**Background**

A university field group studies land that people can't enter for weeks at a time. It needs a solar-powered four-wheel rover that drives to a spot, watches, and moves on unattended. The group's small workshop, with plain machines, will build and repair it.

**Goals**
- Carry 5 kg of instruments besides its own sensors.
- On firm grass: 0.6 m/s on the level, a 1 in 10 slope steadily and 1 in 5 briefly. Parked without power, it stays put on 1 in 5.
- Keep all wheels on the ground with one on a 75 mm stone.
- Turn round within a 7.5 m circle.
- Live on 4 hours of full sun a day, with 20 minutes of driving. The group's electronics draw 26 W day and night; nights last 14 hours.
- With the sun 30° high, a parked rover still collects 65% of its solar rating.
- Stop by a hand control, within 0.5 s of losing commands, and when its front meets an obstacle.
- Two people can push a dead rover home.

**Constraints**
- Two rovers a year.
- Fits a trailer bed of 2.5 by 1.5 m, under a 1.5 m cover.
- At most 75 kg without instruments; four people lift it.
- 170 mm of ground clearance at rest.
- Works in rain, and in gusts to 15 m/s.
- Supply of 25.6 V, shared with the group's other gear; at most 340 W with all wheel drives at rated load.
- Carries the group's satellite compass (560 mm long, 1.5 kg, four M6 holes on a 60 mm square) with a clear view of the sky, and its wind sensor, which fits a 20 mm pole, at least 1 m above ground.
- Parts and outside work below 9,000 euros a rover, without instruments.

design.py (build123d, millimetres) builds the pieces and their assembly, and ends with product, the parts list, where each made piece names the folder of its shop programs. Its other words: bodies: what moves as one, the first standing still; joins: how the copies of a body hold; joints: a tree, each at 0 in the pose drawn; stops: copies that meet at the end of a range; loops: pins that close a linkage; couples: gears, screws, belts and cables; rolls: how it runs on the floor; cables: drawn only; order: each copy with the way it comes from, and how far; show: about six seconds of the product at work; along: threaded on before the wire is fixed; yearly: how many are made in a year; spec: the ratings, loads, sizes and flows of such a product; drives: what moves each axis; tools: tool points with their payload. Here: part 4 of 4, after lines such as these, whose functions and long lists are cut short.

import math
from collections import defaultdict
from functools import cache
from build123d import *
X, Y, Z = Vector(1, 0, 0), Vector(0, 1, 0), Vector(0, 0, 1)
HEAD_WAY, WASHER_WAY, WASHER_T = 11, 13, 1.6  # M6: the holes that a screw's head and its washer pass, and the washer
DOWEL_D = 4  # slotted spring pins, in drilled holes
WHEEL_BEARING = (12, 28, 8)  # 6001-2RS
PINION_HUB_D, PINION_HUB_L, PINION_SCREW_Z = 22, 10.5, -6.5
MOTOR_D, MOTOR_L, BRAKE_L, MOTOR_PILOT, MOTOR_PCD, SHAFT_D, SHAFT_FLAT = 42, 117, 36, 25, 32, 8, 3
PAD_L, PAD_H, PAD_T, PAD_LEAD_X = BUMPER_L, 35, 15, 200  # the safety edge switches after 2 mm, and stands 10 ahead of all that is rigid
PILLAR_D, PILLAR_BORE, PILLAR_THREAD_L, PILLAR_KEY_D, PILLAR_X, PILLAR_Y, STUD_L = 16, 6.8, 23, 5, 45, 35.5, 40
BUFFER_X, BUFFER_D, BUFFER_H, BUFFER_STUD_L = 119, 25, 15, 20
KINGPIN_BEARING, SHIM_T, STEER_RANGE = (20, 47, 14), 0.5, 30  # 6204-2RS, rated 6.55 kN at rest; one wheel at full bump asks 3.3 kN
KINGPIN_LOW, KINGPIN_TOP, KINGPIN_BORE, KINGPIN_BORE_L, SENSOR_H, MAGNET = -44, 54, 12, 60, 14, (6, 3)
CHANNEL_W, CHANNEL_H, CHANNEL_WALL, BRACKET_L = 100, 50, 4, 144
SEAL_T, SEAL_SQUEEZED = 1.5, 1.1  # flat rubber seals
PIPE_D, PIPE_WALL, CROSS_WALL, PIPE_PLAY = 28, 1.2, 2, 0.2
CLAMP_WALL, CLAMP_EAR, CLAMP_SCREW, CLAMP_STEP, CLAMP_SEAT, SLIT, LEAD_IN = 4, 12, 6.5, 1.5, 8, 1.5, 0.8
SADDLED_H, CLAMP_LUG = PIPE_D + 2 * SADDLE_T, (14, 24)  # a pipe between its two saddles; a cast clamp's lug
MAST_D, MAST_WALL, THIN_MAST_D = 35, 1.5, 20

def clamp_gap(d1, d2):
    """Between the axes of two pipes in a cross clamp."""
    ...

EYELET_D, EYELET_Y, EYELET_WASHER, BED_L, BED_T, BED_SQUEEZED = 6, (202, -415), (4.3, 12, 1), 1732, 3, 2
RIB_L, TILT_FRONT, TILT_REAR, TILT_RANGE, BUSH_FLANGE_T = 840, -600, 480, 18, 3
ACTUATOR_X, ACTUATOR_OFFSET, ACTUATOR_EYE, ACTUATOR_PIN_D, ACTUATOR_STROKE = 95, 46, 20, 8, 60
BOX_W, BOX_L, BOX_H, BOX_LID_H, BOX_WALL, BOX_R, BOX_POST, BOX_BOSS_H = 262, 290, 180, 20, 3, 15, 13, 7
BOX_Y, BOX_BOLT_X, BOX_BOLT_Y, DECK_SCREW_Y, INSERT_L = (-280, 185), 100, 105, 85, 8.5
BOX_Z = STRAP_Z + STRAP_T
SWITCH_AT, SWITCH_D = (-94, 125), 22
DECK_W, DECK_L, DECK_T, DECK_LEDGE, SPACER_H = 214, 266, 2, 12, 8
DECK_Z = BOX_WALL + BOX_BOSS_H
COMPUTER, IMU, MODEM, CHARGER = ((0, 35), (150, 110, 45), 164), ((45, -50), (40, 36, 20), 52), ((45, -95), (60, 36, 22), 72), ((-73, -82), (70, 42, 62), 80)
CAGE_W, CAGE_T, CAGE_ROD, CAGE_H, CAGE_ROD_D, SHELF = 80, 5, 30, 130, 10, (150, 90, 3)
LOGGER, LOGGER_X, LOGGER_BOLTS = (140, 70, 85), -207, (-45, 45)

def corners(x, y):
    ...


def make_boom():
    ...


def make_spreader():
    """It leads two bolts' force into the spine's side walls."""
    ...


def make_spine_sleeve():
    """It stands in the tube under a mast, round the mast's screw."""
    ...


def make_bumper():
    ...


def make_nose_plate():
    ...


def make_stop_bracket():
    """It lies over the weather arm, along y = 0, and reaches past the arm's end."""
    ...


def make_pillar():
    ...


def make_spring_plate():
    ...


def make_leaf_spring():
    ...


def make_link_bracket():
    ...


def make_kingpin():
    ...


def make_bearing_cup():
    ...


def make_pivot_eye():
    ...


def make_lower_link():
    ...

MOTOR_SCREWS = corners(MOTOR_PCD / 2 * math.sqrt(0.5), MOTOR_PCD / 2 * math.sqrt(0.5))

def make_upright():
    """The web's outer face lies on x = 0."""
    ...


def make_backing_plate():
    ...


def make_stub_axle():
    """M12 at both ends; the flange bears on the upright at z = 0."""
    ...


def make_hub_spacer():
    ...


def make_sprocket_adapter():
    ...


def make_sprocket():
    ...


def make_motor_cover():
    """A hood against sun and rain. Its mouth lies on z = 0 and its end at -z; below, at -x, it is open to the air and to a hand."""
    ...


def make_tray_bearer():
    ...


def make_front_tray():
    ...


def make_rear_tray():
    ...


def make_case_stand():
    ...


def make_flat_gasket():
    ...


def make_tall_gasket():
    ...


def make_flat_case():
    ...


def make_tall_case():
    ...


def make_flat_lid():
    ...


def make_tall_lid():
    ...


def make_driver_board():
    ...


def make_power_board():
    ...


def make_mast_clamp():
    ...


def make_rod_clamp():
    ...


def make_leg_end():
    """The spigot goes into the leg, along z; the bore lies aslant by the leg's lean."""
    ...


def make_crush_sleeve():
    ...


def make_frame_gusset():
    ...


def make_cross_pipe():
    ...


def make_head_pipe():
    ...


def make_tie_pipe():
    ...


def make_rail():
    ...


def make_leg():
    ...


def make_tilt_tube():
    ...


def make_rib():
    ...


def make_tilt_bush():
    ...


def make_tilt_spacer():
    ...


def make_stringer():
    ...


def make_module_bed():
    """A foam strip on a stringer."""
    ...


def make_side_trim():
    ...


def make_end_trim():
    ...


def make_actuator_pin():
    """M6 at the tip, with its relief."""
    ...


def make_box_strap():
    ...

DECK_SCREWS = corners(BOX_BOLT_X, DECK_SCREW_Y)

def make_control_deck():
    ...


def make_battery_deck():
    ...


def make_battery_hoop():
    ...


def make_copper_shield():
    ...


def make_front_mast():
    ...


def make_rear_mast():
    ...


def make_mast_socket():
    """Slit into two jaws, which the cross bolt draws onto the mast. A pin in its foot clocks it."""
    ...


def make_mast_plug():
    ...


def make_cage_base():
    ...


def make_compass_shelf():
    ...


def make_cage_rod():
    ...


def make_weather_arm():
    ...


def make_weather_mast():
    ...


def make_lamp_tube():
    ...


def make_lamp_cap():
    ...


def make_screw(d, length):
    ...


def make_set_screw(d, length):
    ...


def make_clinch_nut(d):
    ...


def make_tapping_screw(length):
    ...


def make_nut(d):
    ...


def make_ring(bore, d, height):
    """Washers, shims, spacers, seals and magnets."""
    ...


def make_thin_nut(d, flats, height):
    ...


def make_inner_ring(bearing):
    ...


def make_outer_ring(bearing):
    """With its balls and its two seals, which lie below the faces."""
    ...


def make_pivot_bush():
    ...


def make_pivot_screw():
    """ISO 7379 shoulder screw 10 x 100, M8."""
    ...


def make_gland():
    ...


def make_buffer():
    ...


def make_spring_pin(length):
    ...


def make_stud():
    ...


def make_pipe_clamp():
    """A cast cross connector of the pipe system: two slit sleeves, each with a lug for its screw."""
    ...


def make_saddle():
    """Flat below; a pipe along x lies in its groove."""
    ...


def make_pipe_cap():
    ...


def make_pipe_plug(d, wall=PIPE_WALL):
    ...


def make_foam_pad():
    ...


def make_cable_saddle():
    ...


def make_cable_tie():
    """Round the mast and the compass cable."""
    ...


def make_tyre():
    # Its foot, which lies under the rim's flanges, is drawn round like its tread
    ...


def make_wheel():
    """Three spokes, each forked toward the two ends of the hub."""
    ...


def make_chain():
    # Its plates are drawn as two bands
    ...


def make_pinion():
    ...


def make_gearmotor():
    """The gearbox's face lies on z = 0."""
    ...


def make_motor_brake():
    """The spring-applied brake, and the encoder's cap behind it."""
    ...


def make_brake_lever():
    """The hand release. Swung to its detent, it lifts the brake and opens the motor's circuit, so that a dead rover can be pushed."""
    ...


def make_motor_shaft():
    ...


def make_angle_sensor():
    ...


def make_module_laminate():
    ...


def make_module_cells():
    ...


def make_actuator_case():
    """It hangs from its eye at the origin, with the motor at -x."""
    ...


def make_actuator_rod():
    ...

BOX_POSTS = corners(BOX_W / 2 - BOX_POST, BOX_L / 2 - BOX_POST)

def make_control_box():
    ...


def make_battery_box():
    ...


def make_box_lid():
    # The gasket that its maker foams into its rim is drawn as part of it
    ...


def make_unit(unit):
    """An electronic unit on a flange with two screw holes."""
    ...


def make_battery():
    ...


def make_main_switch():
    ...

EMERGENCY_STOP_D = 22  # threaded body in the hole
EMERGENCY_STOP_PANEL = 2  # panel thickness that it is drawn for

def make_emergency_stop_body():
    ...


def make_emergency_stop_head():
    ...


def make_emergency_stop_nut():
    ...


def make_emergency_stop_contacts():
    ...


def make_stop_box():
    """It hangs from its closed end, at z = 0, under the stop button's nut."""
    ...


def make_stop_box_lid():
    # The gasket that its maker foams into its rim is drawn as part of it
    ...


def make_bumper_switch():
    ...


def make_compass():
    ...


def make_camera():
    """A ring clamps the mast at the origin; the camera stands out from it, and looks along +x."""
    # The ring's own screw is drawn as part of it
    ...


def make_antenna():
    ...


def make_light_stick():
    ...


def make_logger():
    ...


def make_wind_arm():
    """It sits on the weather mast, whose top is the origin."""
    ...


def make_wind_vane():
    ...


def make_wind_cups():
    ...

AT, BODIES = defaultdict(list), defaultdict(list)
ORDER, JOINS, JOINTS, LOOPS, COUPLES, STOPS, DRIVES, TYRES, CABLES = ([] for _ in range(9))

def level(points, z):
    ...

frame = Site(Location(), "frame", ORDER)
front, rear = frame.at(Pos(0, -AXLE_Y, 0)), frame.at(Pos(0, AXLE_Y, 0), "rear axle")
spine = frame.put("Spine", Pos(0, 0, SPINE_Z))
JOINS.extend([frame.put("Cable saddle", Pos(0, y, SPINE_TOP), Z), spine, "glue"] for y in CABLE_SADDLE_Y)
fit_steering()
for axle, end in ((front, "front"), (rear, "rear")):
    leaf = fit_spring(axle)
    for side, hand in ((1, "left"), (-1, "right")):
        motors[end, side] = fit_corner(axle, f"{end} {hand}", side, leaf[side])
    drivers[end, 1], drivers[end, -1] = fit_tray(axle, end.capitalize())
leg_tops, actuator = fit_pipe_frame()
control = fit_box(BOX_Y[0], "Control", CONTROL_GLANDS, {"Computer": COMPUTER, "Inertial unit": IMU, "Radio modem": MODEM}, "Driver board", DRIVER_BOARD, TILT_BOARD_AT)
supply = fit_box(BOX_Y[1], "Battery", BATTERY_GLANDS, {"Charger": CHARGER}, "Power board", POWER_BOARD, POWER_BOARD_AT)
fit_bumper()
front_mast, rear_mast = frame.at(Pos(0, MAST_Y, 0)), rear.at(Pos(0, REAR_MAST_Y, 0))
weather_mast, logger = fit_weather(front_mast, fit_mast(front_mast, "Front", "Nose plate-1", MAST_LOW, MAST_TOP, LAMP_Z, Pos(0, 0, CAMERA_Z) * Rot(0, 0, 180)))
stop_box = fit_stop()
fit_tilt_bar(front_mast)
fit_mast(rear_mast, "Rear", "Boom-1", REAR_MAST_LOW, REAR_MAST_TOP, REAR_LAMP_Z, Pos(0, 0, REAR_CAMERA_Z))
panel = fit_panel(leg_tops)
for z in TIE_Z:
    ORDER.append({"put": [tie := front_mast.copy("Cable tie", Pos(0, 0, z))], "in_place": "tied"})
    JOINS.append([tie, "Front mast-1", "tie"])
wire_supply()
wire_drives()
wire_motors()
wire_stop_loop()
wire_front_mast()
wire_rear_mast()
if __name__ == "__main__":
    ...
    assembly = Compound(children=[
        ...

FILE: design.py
        *[at * make_kingpin() for at in AT["Kingpin"]],  # Kingpin
        *[at * make_bearing_cup() for at in AT["Bearing cup"]],  # Bearing cup
        *[at * make_boom() for at in AT["Boom"]],  # Boom
        *[at * make_spine_sleeve() for at in AT["Spine sleeve"]],  # Spine sleeve
        *[at * make_pillar() for at in AT["Pillar"]],  # Pillar
        *[at * make_link_bracket() for at in AT["Link bracket"]],  # Link bracket
        *[at * make_spring_plate() for at in AT["Spring plate"]],  # Spring plate
        *[at * make_leaf_spring() for at in AT["Leaf spring"]],  # Leaf spring
        *[at * make_lower_link() for at in AT["Lower link"]],  # Lower link
        *[at * make_pivot_eye() for at in AT["Pivot eye"]],  # Pivot eye
        *[at * make_upright() for at in AT["Upright"]],  # Upright
        *[at * make_stub_axle() for at in AT["Stub axle"]],  # Stub axle
        *[at * make_backing_plate() for at in AT["Backing plate"]],  # Backing plate
        *[at * make_motor_cover() for at in AT["Motor cover"]],  # Motor cover
        *[at * make_hub_spacer() for at in AT["Hub spacer"]],  # Hub spacer
        *[at * make_sprocket_adapter() for at in AT["Sprocket adapter"]],  # Sprocket adapter
        *[at * make_sprocket() for at in AT["Sprocket"]],  # Sprocket
        *[at * make_tray_bearer() for at in AT["Tray bearer"]],  # Tray bearer
        *[at * make_front_tray() for at in AT["Front tray"]],  # Front tray
        *[at * make_flat_case() for at in AT["Flat case"]],  # Flat case
        *[at * make_driver_board() for at in AT["Driver board"]],  # Driver board
        *[at * make_flat_lid() for at in AT["Flat lid"]],  # Flat lid
        *[at * make_flat_gasket() for at in AT["Flat gasket"]],  # Flat gasket
        *[at * make_rear_tray() for at in AT["Rear tray"]],  # Rear tray
        *[at * make_case_stand() for at in AT["Case stand"]],  # Case stand
        *[at * make_tall_case() for at in AT["Tall case"]],  # Tall case
        *[at * make_tall_lid() for at in AT["Tall lid"]],  # Tall lid
        *[at * make_tall_gasket() for at in AT["Tall gasket"]],  # Tall gasket
        *[at * make_frame_gusset() for at in AT["Frame gusset"]],  # Frame gusset
        *[at * make_spreader() for at in AT["Spreader"]],  # Spreader
        *[at * make_cross_pipe() for at in AT["Cross pipe"]],  # Cross pipe
        *[at * make_crush_sleeve() for at in AT["Crush sleeve"]],  # Crush sleeve
        *[at * make_rod_clamp() for at in AT["Rod clamp"]],  # Rod clamp
        *[at * make_actuator_pin() for at in AT["Actuator pin"]],  # Actuator pin
        *[at * make_rail() for at in AT["Rail"]],  # Rail
        *[at * make_leg() for at in AT["Leg"]],  # Leg
        *[at * make_leg_end() for at in AT["Leg end"]],  # Leg end
        *[at * make_tie_pipe() for at in AT["Tie pipe"]],  # Tie pipe
        *[at * make_box_strap() for at in AT["Box strap"]],  # Box strap
        *[at * make_control_deck() for at in AT["Control deck"]],  # Control deck
        *[at * make_copper_shield() for at in AT["Copper shield"]],  # Copper shield
        *[at * make_battery_deck() for at in AT["Battery deck"]],  # Battery deck
        *[at * make_power_board() for at in AT["Power board"]],  # Power board
        *[at * make_battery_hoop() for at in AT["Battery hoop"]],  # Battery hoop
        *[at * make_bumper() for at in AT["Bumper"]],  # Bumper
        *[at * make_nose_plate() for at in AT["Nose plate"]],  # Nose plate
        *[at * make_stop_bracket() for at in AT["Stop bracket"]],  # Stop bracket
        *[at * make_mast_socket() for at in AT["Mast socket"]],  # Mast socket
        *[at * make_front_mast() for at in AT["Front mast"]],  # Front mast
        *[at * make_mast_clamp() for at in AT["Mast clamp"]],  # Mast clamp
        *[at * make_lamp_tube() for at in AT["Lamp tube"]],  # Lamp tube
        *[at * make_lamp_cap() for at in AT["Lamp cap"]],  # Lamp cap
        *[at * make_weather_arm() for at in AT["Weather arm"]],  # Weather arm
        *[at * make_weather_mast() for at in AT["Weather mast"]],  # Weather mast
        *[at * make_rear_mast() for at in AT["Rear mast"]],  # Rear mast
        *[at * make_mast_plug() for at in AT["Mast plug"]],  # Mast plug
        *[at * make_tilt_tube() for at in AT["Tilt tube"]],  # Tilt tube
        *[at * make_tilt_bush() for at in AT["Tilt bush"]],  # Tilt bush
        *[at * make_tilt_spacer() for at in AT["Tilt spacer"]],  # Tilt spacer
        *[at * make_rib() for at in AT["Rib"]],  # Rib
        *[at * make_stringer() for at in AT["Stringer"]],  # Stringer
        *[at * make_module_bed() for at in AT["Module bed"]],  # Module bed
        *[at * make_side_trim() for at in AT["Side trim"]],  # Side trim
        *[at * make_end_trim() for at in AT["End trim"]],  # End trim
        *[at * make_head_pipe() for at in AT["Head pipe"]],  # Head pipe
        *[at * make_cage_base() for at in AT["Cage base"]],  # Cage base
        *[at * make_cage_rod() for at in AT["Cage rod"]],  # Cage rod
        *[at * make_compass_shelf() for at in AT["Compass shelf"]],  # Compass shelf
        *[at * make_cable_saddle() for at in AT["Cable saddle"]],  # Cable saddle
        *[at * make_ring(0, *MAGNET) for at in AT["Sensor magnet"]],  # Sensor magnet
        *[at * make_ring(KINGPIN_BEARING[0], 28, SHIM_T) for at in AT["Kingpin shim"]],  # Kingpin shim
        *[at * make_outer_ring(KINGPIN_BEARING) for at in AT["Steering bearing outer ring"]],  # Steering bearing outer ring
        *[at * make_inner_ring(KINGPIN_BEARING) for at in AT["Steering bearing inner ring"]],  # Steering bearing inner ring
        *[at * make_angle_sensor() for at in AT["Angle sensor"]],  # Angle sensor
        *[at * make_buffer() for at in AT["Buffer"]],  # Buffer
        *[at * make_pivot_bush() for at in AT["Pivot bush"]],  # Pivot bush
        *[at * make_pivot_screw() for at in AT["Pivot screw"]],  # Pivot screw
        *[at * make_gearmotor() for at in AT["Gearmotor"]],  # Gearmotor
        *[at * make_motor_brake() for at in AT["Motor brake"]],  # Motor brake
        *[at * make_motor_shaft() for at in AT["Motor shaft"]],  # Motor shaft
        *[at * make_ring(12, 16, SEAL_T) for at in AT["Gland seal"]],  # Gland seal
        *[at * make_gland() for at in AT["Gland"]],  # Gland
        *[at * make_thin_nut(12, 17, 5) for at in AT["Gland nut"]],  # Gland nut
        *[at * make_pinion() for at in AT["Pinion"]],  # Pinion
        *[at * make_wheel() for at in AT["Wheel"]],  # Wheel
        *[at * make_tyre() for at in AT["Tyre"]],  # Tyre
        *[at * make_outer_ring(WHEEL_BEARING) for at in AT["Wheel bearing outer ring"]],  # Wheel bearing outer ring
        *[at * make_inner_ring(WHEEL_BEARING) for at in AT["Wheel bearing inner ring"]],  # Wheel bearing inner ring
        *[at * make_chain() for at in AT["Chain"]],  # Chain
        *[at * make_ring(4, 8, SEAL_T) for at in AT["Screw seal"]],  # Screw seal
        *[at * make_actuator_case() for at in AT["Actuator case"]],  # Actuator case
        *[at * make_actuator_rod() for at in AT["Actuator rod"]],  # Actuator rod
        *[at * make_pipe_plug(PIPE_D) for at in AT["Pipe plug"]],  # Pipe plug
        *[at * make_pipe_cap() for at in AT["Pipe cap"]],  # Pipe cap

        *[at * make_control_box() for at in AT["Control box"]],  # Control box
        *[at * make_unit(COMPUTER) for at in AT["Computer"]],  # Computer
        *[at * make_unit(IMU) for at in AT["Inertial unit"]],  # Inertial unit
        *[at * make_unit(MODEM) for at in AT["Radio modem"]],  # Radio modem
        *[at * make_ring(3.2, 6, SPACER_H) for at in AT["Board spacer"]],  # Board spacer
        *[at * make_box_lid() for at in AT["Box lid"]],  # Box lid
        *[at * make_battery_box() for at in AT["Battery box"]],  # Battery box
        *[at * make_unit(CHARGER) for at in AT["Charger"]],  # Charger
        *[at * make_battery() for at in AT["Battery"]],  # Battery
        *[at * make_foam_pad() for at in AT["Foam pad"]],  # Foam pad
        *[at * make_ring(SWITCH_D, 30, SEAL_T) for at in AT["Main switch seal"]],  # Main switch seal
        *[at * make_main_switch() for at in AT["Main switch"]],  # Main switch
        *[at * make_thin_nut(SWITCH_D, 27, 5) for at in AT["Main switch nut"]],  # Main switch nut
        *[at * make_bumper_switch() for at in AT["Bumper switch"]],  # Bumper switch
        *[at * make_emergency_stop_body() for at in AT["Stop button body"]],  # Stop button body
        *[at * make_emergency_stop_head() for at in AT["Stop button head"]],  # Stop button head
        *[at * make_emergency_stop_nut() for at in AT["Stop button nut"]],  # Stop button nut
        *[at * make_emergency_stop_contacts() for at in AT["Stop button contacts"]],  # Stop button contacts
        *[at * make_light_stick() for at in AT["Light stick"]],  # Light stick
        *[at * make_camera() for at in AT["Camera"]],  # Camera
        *[at * make_logger() for at in AT["Logger"]],  # Logger
        *[at * make_pipe_plug(THIN_MAST_D) for at in AT["Pole plug"]],  # Pole plug
        *[at * make_antenna() for at in AT["Antenna"]],  # Antenna
        *[at * make_module_laminate() for at in AT["Module laminate"]],  # Module laminate
        *[at * make_module_cells() for at in AT["Module cells"]],  # Module cells
        *[at * make_compass() for at in AT["Compass"]],  # Compass
        *[at * make_wind_arm() for at in AT["Wind arm"]],  # Wind arm
        *[at * make_wind_vane() for at in AT["Wind vane"]],  # Wind vane
        *[at * make_wind_cups() for at in AT["Wind cups"]],  # Wind cups
        *[at * make_cable_tie() for at in AT["Cable tie"]],  # Cable tie
        *[at * make_saddle() for at in AT["Saddle"]],  # Saddle
        *[at * make_pipe_clamp() for at in AT["Pipe clamp"]],  # Pipe clamp
        *[at * make_pipe_plug(PIPE_D, CROSS_WALL) for at in AT["Rib plug"]],  # Rib plug
        *[at * make_brake_lever() for at in AT["Brake lever"]],  # Brake lever
        *[at * make_stop_box() for at in AT["Stop box"]],  # Stop box
        *[at * make_stop_box_lid() for at in AT["Stop box lid"]],  # Stop box lid
        *[at * make_ring(EMERGENCY_STOP_D, 30, SEAL_T) for at in AT["Stop box seal"]],  # Stop box seal
        *[at * make_spring_pin(12) for at in AT["Spring pin 4x12"]],  # Spring pin 4x12
        *[at * make_spring_pin(20) for at in AT["Spring pin 4x20"]],  # Spring pin 4x20
        *[at * make_spring_pin(36) for at in AT["Spring pin 4x36"]],  # Spring pin 4x36
        *[at * make_stud() for at in AT["Stud"]],  # Stud
        *[at * make_ring(*EYELET_WASHER) for at in AT["Eyelet washer"]],  # Eyelet washer
        *[at * make_nut(4) for at in AT["Nut M4"]],  # Nut M4
        *[at * make_clinch_nut(3) for at in AT["Clinch nut M3"]],  # Clinch nut M3
        *[at * make_clinch_nut(4) for at in AT["Clinch nut M4"]],  # Clinch nut M4
        *[at * make_nut(6) for at in AT["Nut M6"]],  # Nut M6
        *[at * make_nut(8) for at in AT["Nut M8"]],  # Nut M8
        *[at * make_nut(12) for at in AT["Nut M12"]],  # Nut M12
        *[at * make_screw(3, 10) for at in AT["Screw M3x10"]],  # Screw M3x10
        *[at * make_screw(3, 14) for at in AT["Screw M3x14"]],  # Screw M3x14
        *[at * make_screw(4, 8) for at in AT["Screw M4x8"]],  # Screw M4x8
        *[at * make_screw(4, 10) for at in AT["Screw M4x10"]],  # Screw M4x10
        *[at * make_screw(4, 25) for at in AT["Screw M4x25"]],  # Screw M4x25
        *[at * make_screw(4, 50) for at in AT["Screw M4x50"]],  # Screw M4x50
        *[at * make_screw(5, 10) for at in AT["Screw M5x10"]],  # Screw M5x10
        *[at * make_screw(5, 16) for at in AT["Screw M5x16"]],  # Screw M5x16
        *[at * make_screw(5, 20) for at in AT["Screw M5x20"]],  # Screw M5x20
        *[at * make_screw(6, 16) for at in AT["Screw M6x16"]],  # Screw M6x16
        *[at * make_screw(6, 20) for at in AT["Screw M6x20"]],  # Screw M6x20
        *[at * make_screw(6, 35) for at in AT["Screw M6x35"]],  # Screw M6x35
        *[at * make_screw(6, 45) for at in AT["Screw M6x45"]],  # Screw M6x45
        *[at * make_screw(6, 50) for at in AT["Screw M6x50"]],  # Screw M6x50
        *[at * make_screw(6, 55) for at in AT["Screw M6x55"]],  # Screw M6x55
        *[at * make_screw(6, 60) for at in AT["Screw M6x60"]],  # Screw M6x60
        *[at * make_screw(6, 70) for at in AT["Screw M6x70"]],  # Screw M6x70
        *[at * make_screw(6, 75) for at in AT["Screw M6x75"]],  # Screw M6x75
        *[at * make_screw(6, 80) for at in AT["Screw M6x80"]],  # Screw M6x80
        *[at * make_screw(6, 150) for at in AT["Screw M6x150"]],  # Screw M6x150
        *[at * make_screw(8, 25) for at in AT["Screw M8x25"]],  # Screw M8x25
        *[at * make_screw(8, 40) for at in AT["Screw M8x40"]],  # Screw M8x40
        *[at * make_screw(10, 20) for at in AT["Screw M10x20"]],  # Screw M10x20
        *[at * make_screw(10, 80) for at in AT["Screw M10x80"]],  # Screw M10x80
        *[at * make_set_screw(4, 8) for at in AT["Set screw M4x8"]],  # Set screw M4x8
        *[at * make_set_screw(6, 12) for at in AT["Set screw M6x12"]],  # Set screw M6x12
        *[at * make_tapping_screw(9.5) for at in AT["Tapping screw 2.9x9.5"]],  # Tapping screw 2.9x9.5
        *[at * make_tapping_screw(13) for at in AT["Tapping screw 2.9x13"]],  # Tapping screw 2.9x13
        *[at * make_tapping_screw(16) for at in AT["Tapping screw 2.9x16"]],  # Tapping screw 2.9x16
        *[at * make_ring(6.4, 12, WASHER_T) for at in AT["Washer M6"]],  # Washer M6
    ])


def made(material, finish, *names):
    return {n: {"folder": n.lower().replace(" ", "_"), "material": material, "finish": finish} for n in names}


def bought(name, material, finish, grams, *threads, **more):
    return {"bought": name, "material": material, "finish": finish, "grams": grams, **({"threads": list(threads)} if threads else {}), **more}


def thread(d, pitch, start, way, depth, male=False):
    return {"male": male, "d": d, "pitch": pitch, "from": list(Vector(start)), "to": list(Vector(start) + way * depth)}


BOX_THREADS = [*(thread(5, 0.8, p, Z, INSERT_L) for p in corners(BOX_BOLT_X, BOX_BOLT_Y)), *(thread(4, 0.7, p, -Z, INSERT_L) for p in level(DECK_SCREWS, DECK_Z)),
               *(thread(4, 0.7, p, -Z, 14) for p in level(BOX_POSTS, BOX_H))]
GEARMOTOR = "planetary gear motor 42 mm, 51:1, 24 V 2.8 A, 110 rpm, 2.7 N m, ball-bearing shaft for 300 N, IP65, with encoder, thermistor and 0.1 N m spring brake with hand release"
ACTUATOR = f"electric linear actuator 24 V 2.5 A, 1500 N, 6 mm/s, stroke {ACTUATOR_STROKE}, self-locking, with end switches and potentiometer"
MODULE = "solar module 18 V 65 W, 60 cells on twin-wall backing, with four eyelets, junction box and diodes"
STOP_BUTTON = "emergency stop button 22 mm, 40 mm head, twist release, 2 NC"
WIND_SENSOR = "wind vane and cup anemometer on a cross arm"
ENCLOSURE = "ASA enclosure IP65, 290 x 262 x 200, with blind brass inserts, drilled to order"

product = {
    "name": "Solar field rover",
    "yearly": 2,
    "pieces": {
        **made("aluminium 6063-T6", "aluminium", "Spine", "Boom", "Bumper", "Link bracket", "Lower link", "Upright", "Tray bearer", "Cross pipe", "Head pipe", "Tie pipe", "Rail", "Leg",
               "Crush sleeve", "Tilt tube", "Tilt spacer", "Rib", "Stringer", "Front mast", "Rear mast", "Cage rod", "Weather arm", "Weather mast"),
        **made("PC", "#2b3440 plastic", "Side trim", "End trim"),
        **made("aluminium 6061-T6", "aluminium", "Axle plate", "Pillar", "Spring plate", "Steering head", "Bearing cup", "Pivot eye", "Backing plate"),
        **made("free-cutting steel 11SMnPb30", "zinc steel", "Hub spacer"),
        **made("aluminium 6061-T6", "aluminium", "Mast clamp", "Rod clamp", "Leg end", "Spreader", "Spine sleeve", "Frame gusset", "Box strap", "Mast socket", "Mast plug", "Cage base", "Compass shelf"),
        **made("aluminium 6061-T6", "black paint", "Nose plate", "Front tray", "Rear tray", "Sprocket adapter"),
        **made("aluminium 7075-T6", "black paint", "Leaf spring", "Sprocket"),
        **made("aluminium 5052-H32", "black paint", "Stop bracket"),
        **made("aluminium 5052-H32", "aluminium", "Case stand", "Control deck", "Battery deck", "Battery hoop"),
        **made("stainless steel 303", "stainless steel", "Kingpin"),
        **made("alloy steel 42CrMo4", "zinc steel", "Stub axle", "Actuator pin"),
        **made("acetal (POM)", "white plastic", "Tilt bush"),
        **made("copper", "copper", "Copper shield"),
        **made("ASA", "#9aa0aa plastic", "Motor cover", "Tall case"),
        **made("ASA", "white plastic", "Flat case"),
        **made("acrylic", "#59625f plastic", "Flat lid"),
        **made("acrylic", "#8b948e plastic", "Tall lid"),
        **made("PC", "clear", "Lamp tube"),
        **made("acrylic", "#e3d440 plastic", "Lamp cap"),
        **made("foam", "black foam", "Flat gasket", "Tall gasket", "Module bed"),  # closed-cell EPDM, self-adhesive
        **made("FR4", "green", "Driver board", "Power board"),
        **{n: {"bought": "ISO4762 " + n.split()[1], "finish": "stainless steel"} for n in AT if n.startswith("Screw M")},
        **{n: {"bought": "ISO10511 " + n.split()[1], "finish": "stainless steel"} for n in AT if n.startswith("Nut")},
        **{n: {"bought": "TAPPING " + n.split()[2], "finish": "stainless steel"} for n in AT if n.startswith("Tapping")},
        **{f"{kind} bearing {ring} ring": {"bought": f"BEARING {size}"} for kind, size in (("Wheel", 6001), ("Steering", 6204)) for ring in ("inner", "outer")},  # the sealed kind; balls and seals are drawn as part of the outer ring
        **{n: {"bought": "ISO4026 " + n.split()[2]} for n in AT if n.startswith("Set screw")},
        **{n: {"bought": "CLINCH " + n.split()[2]} for n in AT if n.startswith("Clinch")},
        "Washer M6": {"bought": "ISO7089 M6", "finish": "stainless steel"},
        "Screw seal": bought("flat seal 4 x 8 x 1.5", "rubber EPDM", "black rubber", 0.07),
        "Gland": {"bought": "GLAND M12", "finish": "black plastic"},  # where the panel's two leads share one, it has a two-hole insert
        "Gland nut": bought("gland lock nut M12 x 1.5", "PA6", "black plastic", 1, thread(12, 1.5, (0, 0, 0), Z, 5)),
        "Gland seal": bought("flat seal 12 x 16 x 1.5 for M12 glands", "rubber EPDM", "black rubber", 0.15),
        "Sensor magnet": {"bought": "MAGNET 6x3"},  # the kind that is magnetised across its diameter
        "Kingpin shim": bought("shim ring DIN 988 20 x 28 x 0.5", "stainless steel 304", "steel", 1.2),
        "Board spacer": bought("spacer sleeve 3.2 x 6 x 8", "PA6", "white plastic", 0.2),
        "Pivot bush": bought("flanged polymer bush 10 x 12 x 10", "acetal (POM)", "dark grey plastic", 0.8),
        "Pivot screw": bought("shoulder screw ISO 7379 10 x 100, M8", "stainless steel 304", "stainless steel", 76, thread(8, 1.25, -Z * CHANNEL_W, -Z, 13, True)),
        "Buffer": bought("polyurethane bump stop 25 x 15, 90 Shore A, for 3 kN, with one stud M8 x 20", "TPU", "black rubber", 22, thread(8, 1.25, (0, 0, 0), -Z, BUFFER_STUD_L, True)),
        "Stud": {"bought": f"ROD M8x{STUD_L}", "finish": "stainless steel"},
        **{f"Spring pin {DOWEL_D}x{n}": bought(f"slotted spring pin ISO 8752 {DOWEL_D} x {n}", "stainless spring steel 301", "stainless steel", round(0.06 * n, 1)) for n in (12, 20, 36)},
        "Eyelet washer": bought("large washer ISO 7093 M4", "stainless steel 304", "stainless steel", 0.8),
        "Saddle": bought("saddle washer for 28 mm pipe, 22 x 22", "aluminium", "aluminium", 8.5),
        "Pipe clamp": bought("die-cast cross connector for 28 mm frame pipe", "aluminium A380", "aluminium", 76,
                             thread(5, 0.8, (0, -SLIT / 2, -PIPE_D / 2 - CLAMP_SCREW), -Y, (CLAMP_LUG[1] - SLIT) / 2),
                             thread(5, 0.8, (-SLIT / 2, 0, clamp_gap(PIPE_D, PIPE_D) + PIPE_D / 2 + CLAMP_SCREW), -X, (CLAMP_LUG[1] - SLIT) / 2)),
        "Rib plug": bought("end plug for 28 x 2 pipe", "LDPE", "grey plastic", 3),
        "Pipe cap": bought("rubber end cap for 28 mm pipe", "rubber EPDM", "black rubber", 14),
        "Pipe plug": bought("end plug for 28 x 1.2 pipe", "LDPE", "grey plastic", 3),
        "Pole plug": bought("end plug for 20 x 1.2 pipe", "LDPE", "grey plastic", 2),
        "Foam pad": bought("self-adhesive foam pad 120 x 50 x 6", "foam", "black foam", 4),
        "Cable saddle": bought("self-adhesive wire saddle 30 x 42", "PA6", "black plastic", 3),
        "Cable tie": bought("UV-proof cable tie 4.8 wide", "PA6", "black plastic", 1.3),
        "Wheel": bought("three-spoke composite wheelchair wheel, 559 rim, aluminium hub", "PA6-GF30", "black plastic", 1050),
        "Tyre": bought("solid wheelchair tyre 28-559", "TPU", "#8f8d78 rubber", 520),
        "Chain": bought("roller chain 04C-1, 106 pitches, with connecting link", "steel", "blackened steel", 94),
        "Pinion": bought("sprocket 04C-1, 20 teeth, D-bore 8", "steel C45", "blackened steel", 48, thread(4, 0.7, (PINION_HUB_D / 2, 0, PINION_SCREW_Z), -X, PINION_HUB_D / 2 - SHAFT_FLAT)),
        "Gearmotor": bought(GEARMOTOR, "steel", "steel", 680, *[thread(4, 0.7, p, -Z, 8) for p in MOTOR_SCREWS]),
        "Motor brake": bought(GEARMOTOR, "steel", "black paint", 150),
        "Motor shaft": bought(GEARMOTOR, "steel C45", "steel", 12),
        "Brake lever": bought(GEARMOTOR, "steel", "zinc steel", 10),
        "Angle sensor": bought("absolute magnetic angle sensor 5 V, 12 bit", "aluminium", "black paint", 40),
        "Module laminate": bought(MODULE, "PC", "#b4cbee plastic", 1150),
        "Module cells": bought(MODULE, "silicon", "#5478b8 plastic", 220),
        "Actuator case": bought(ACTUATOR, "aluminium", "aluminium", 950),
        "Actuator rod": bought(ACTUATOR, "steel C45", "chrome", 200),
        "Control box": bought(ENCLOSURE, "ASA", "#c4c8c0 plastic", 1050, *BOX_THREADS),
        "Battery box": bought(ENCLOSURE, "ASA", "#c4c8c0 plastic", 1050, *BOX_THREADS),
        "Box lid": bought("lid with gasket for ASA enclosure 290 x 262", "ASA", "#c4c8c0 plastic", 330),
        "Computer": bought("fanless computer 9 to 36 V 10 W, with RS-485", "aluminium", "black paint", 700),
        "Inertial unit": bought("inertial measurement unit 5 V 0.5 W", "aluminium", "orange paint", 50),
        "Radio modem": bought("radio modem 920 MHz, 5 V 1 W", "aluminium", "dark grey paint", 70),
        "Charger": bought("MPPT solar charger 75 V, 10 A at 28.2 V", "aluminium", "blue paint", 400),
        "Battery": bought("LiFePO4 battery 25.6 V 20 Ah with 30 A protection board and thermistor", "ABS", "black plastic", 4800),
        "Main switch": bought("battery isolator switch 48 V 40 A, M22", "PA6", "red plastic", 50, thread(SWITCH_D, 1.5, (0, 0, 0), -Z, 10, True)),
        "Main switch nut": bought("lock nut M22 x 1.5", "PA6", "black plastic", 2, thread(SWITCH_D, 1.5, (0, 0, 0), Z, 5)),
        "Main switch seal": bought("flat seal 22 x 30 x 1.5", "rubber EPDM", "black rubber", 0.6),
        "Stop button body": bought(STOP_BUTTON, "PA6", "black plastic", 14, thread(22, 1.5, (0, 0, -0.5), -Z, 12.5, True)),
        "Stop button head": bought(STOP_BUTTON, "PA6", "red plastic", 14),
        "Stop button nut": bought(STOP_BUTTON, "PA6", "black plastic", 4, thread(22, 1.5, (0, 0, -EMERGENCY_STOP_PANEL), -Z, 6)),
        "Stop button contacts": bought(STOP_BUTTON, "PA6", "black plastic", 28),
        "Stop box": bought("push-button enclosure IP65, 68 x 68 x 52, one 22 mm hole", "PC", "black plastic", 48),
        "Stop box lid": bought("lid with gasket for push-button enclosure 68 x 68", "PC", "black plastic", 20),
        "Stop box seal": bought("flat seal 22 x 30 x 1.5", "rubber EPDM", "black rubber", 0.6),
        "Bumper switch": bought(f"safety edge switch 24 V, NC, self-adhesive, {PAD_H} x {PAD_T}, {PAD_L} long", "rubber EPDM", "black rubber", 440),
        "Compass": bought("satellite compass 9 to 36 V 4 W", "ASA", "white plastic", 1500, *[thread(6, 1, p, Z, 14) for p in corners(CAGE_ROD, CAGE_ROD)]),
        "Camera": bought("outdoor camera 24 V 2 W with mast clamp", "aluminium", "#3c444c paint", 260),
        "Antenna": bought("puck antenna 920 MHz with M10 stud", "ASA", "black plastic", 70, thread(10, 1.5, (0, 0, 0), -Z, 14, True)),
        "Light stick": bought("LED light stick 24 V 3 W, 490 long", "PC", "#a03038 plastic", 60),
        "Logger": bought("weather logger 24 V 0.5 W, IP65", "ASA", "white plastic", 300, *[thread(6, 1, (x, 0), Z, 14) for x in LOGGER_BOLTS]),
        "Wind arm": bought(WIND_SENSOR, "ASA", "white plastic", 220, thread(4, 0.7, (0, -16, -12), Y, 6)),
        "Wind vane": bought(WIND_SENSOR, "ASA", "white plastic", 50),
        "Wind cups": bought(WIND_SENSOR, "ASA", "white plastic", 40),
    },
    "bodies": BODIES,
    "joins": JOINS,
    "joints": JOINTS,
    "stops": STOPS,
    "loops": LOOPS,
    "couples": COUPLES,
    "drives": DRIVES,
    "rolls": {"along": [0, -1, 0], "wheels": TYRES},
    "tools": [{"on": "Control deck-1", "at": [0, BOX_Y[0], BOX_Z + DECK_Z], "payload_kg": 5}],  # instruments in the boxes or on the rails, taken as one load
    "cables": CABLES,
    "order": ORDER,
    "show": [
        {"move": {"roll": 700, "cups": 540, "tilt": TILT_RANGE}, "seconds": 2},
        {"move": {"roll": 1000, "cups": 1080, "steer": 20, "vane": 70, "front left suspension": 5, "rear right suspension": 5}, "seconds": 1.5},
        {"move": {"roll": 1300, "cups": 1620, "steer": -20, "tilt": -TILT_RANGE, "front left suspension": 0, "rear right suspension": 0}, "seconds": 2},
        {"move": {"roll": 1600, "cups": 2160, "steer": 0, "tilt": 0, "vane": 0}, "seconds": 1.5},
    ],
    "spec": {"grams": 70000, "volts": 25.6, "watts": 340},
}
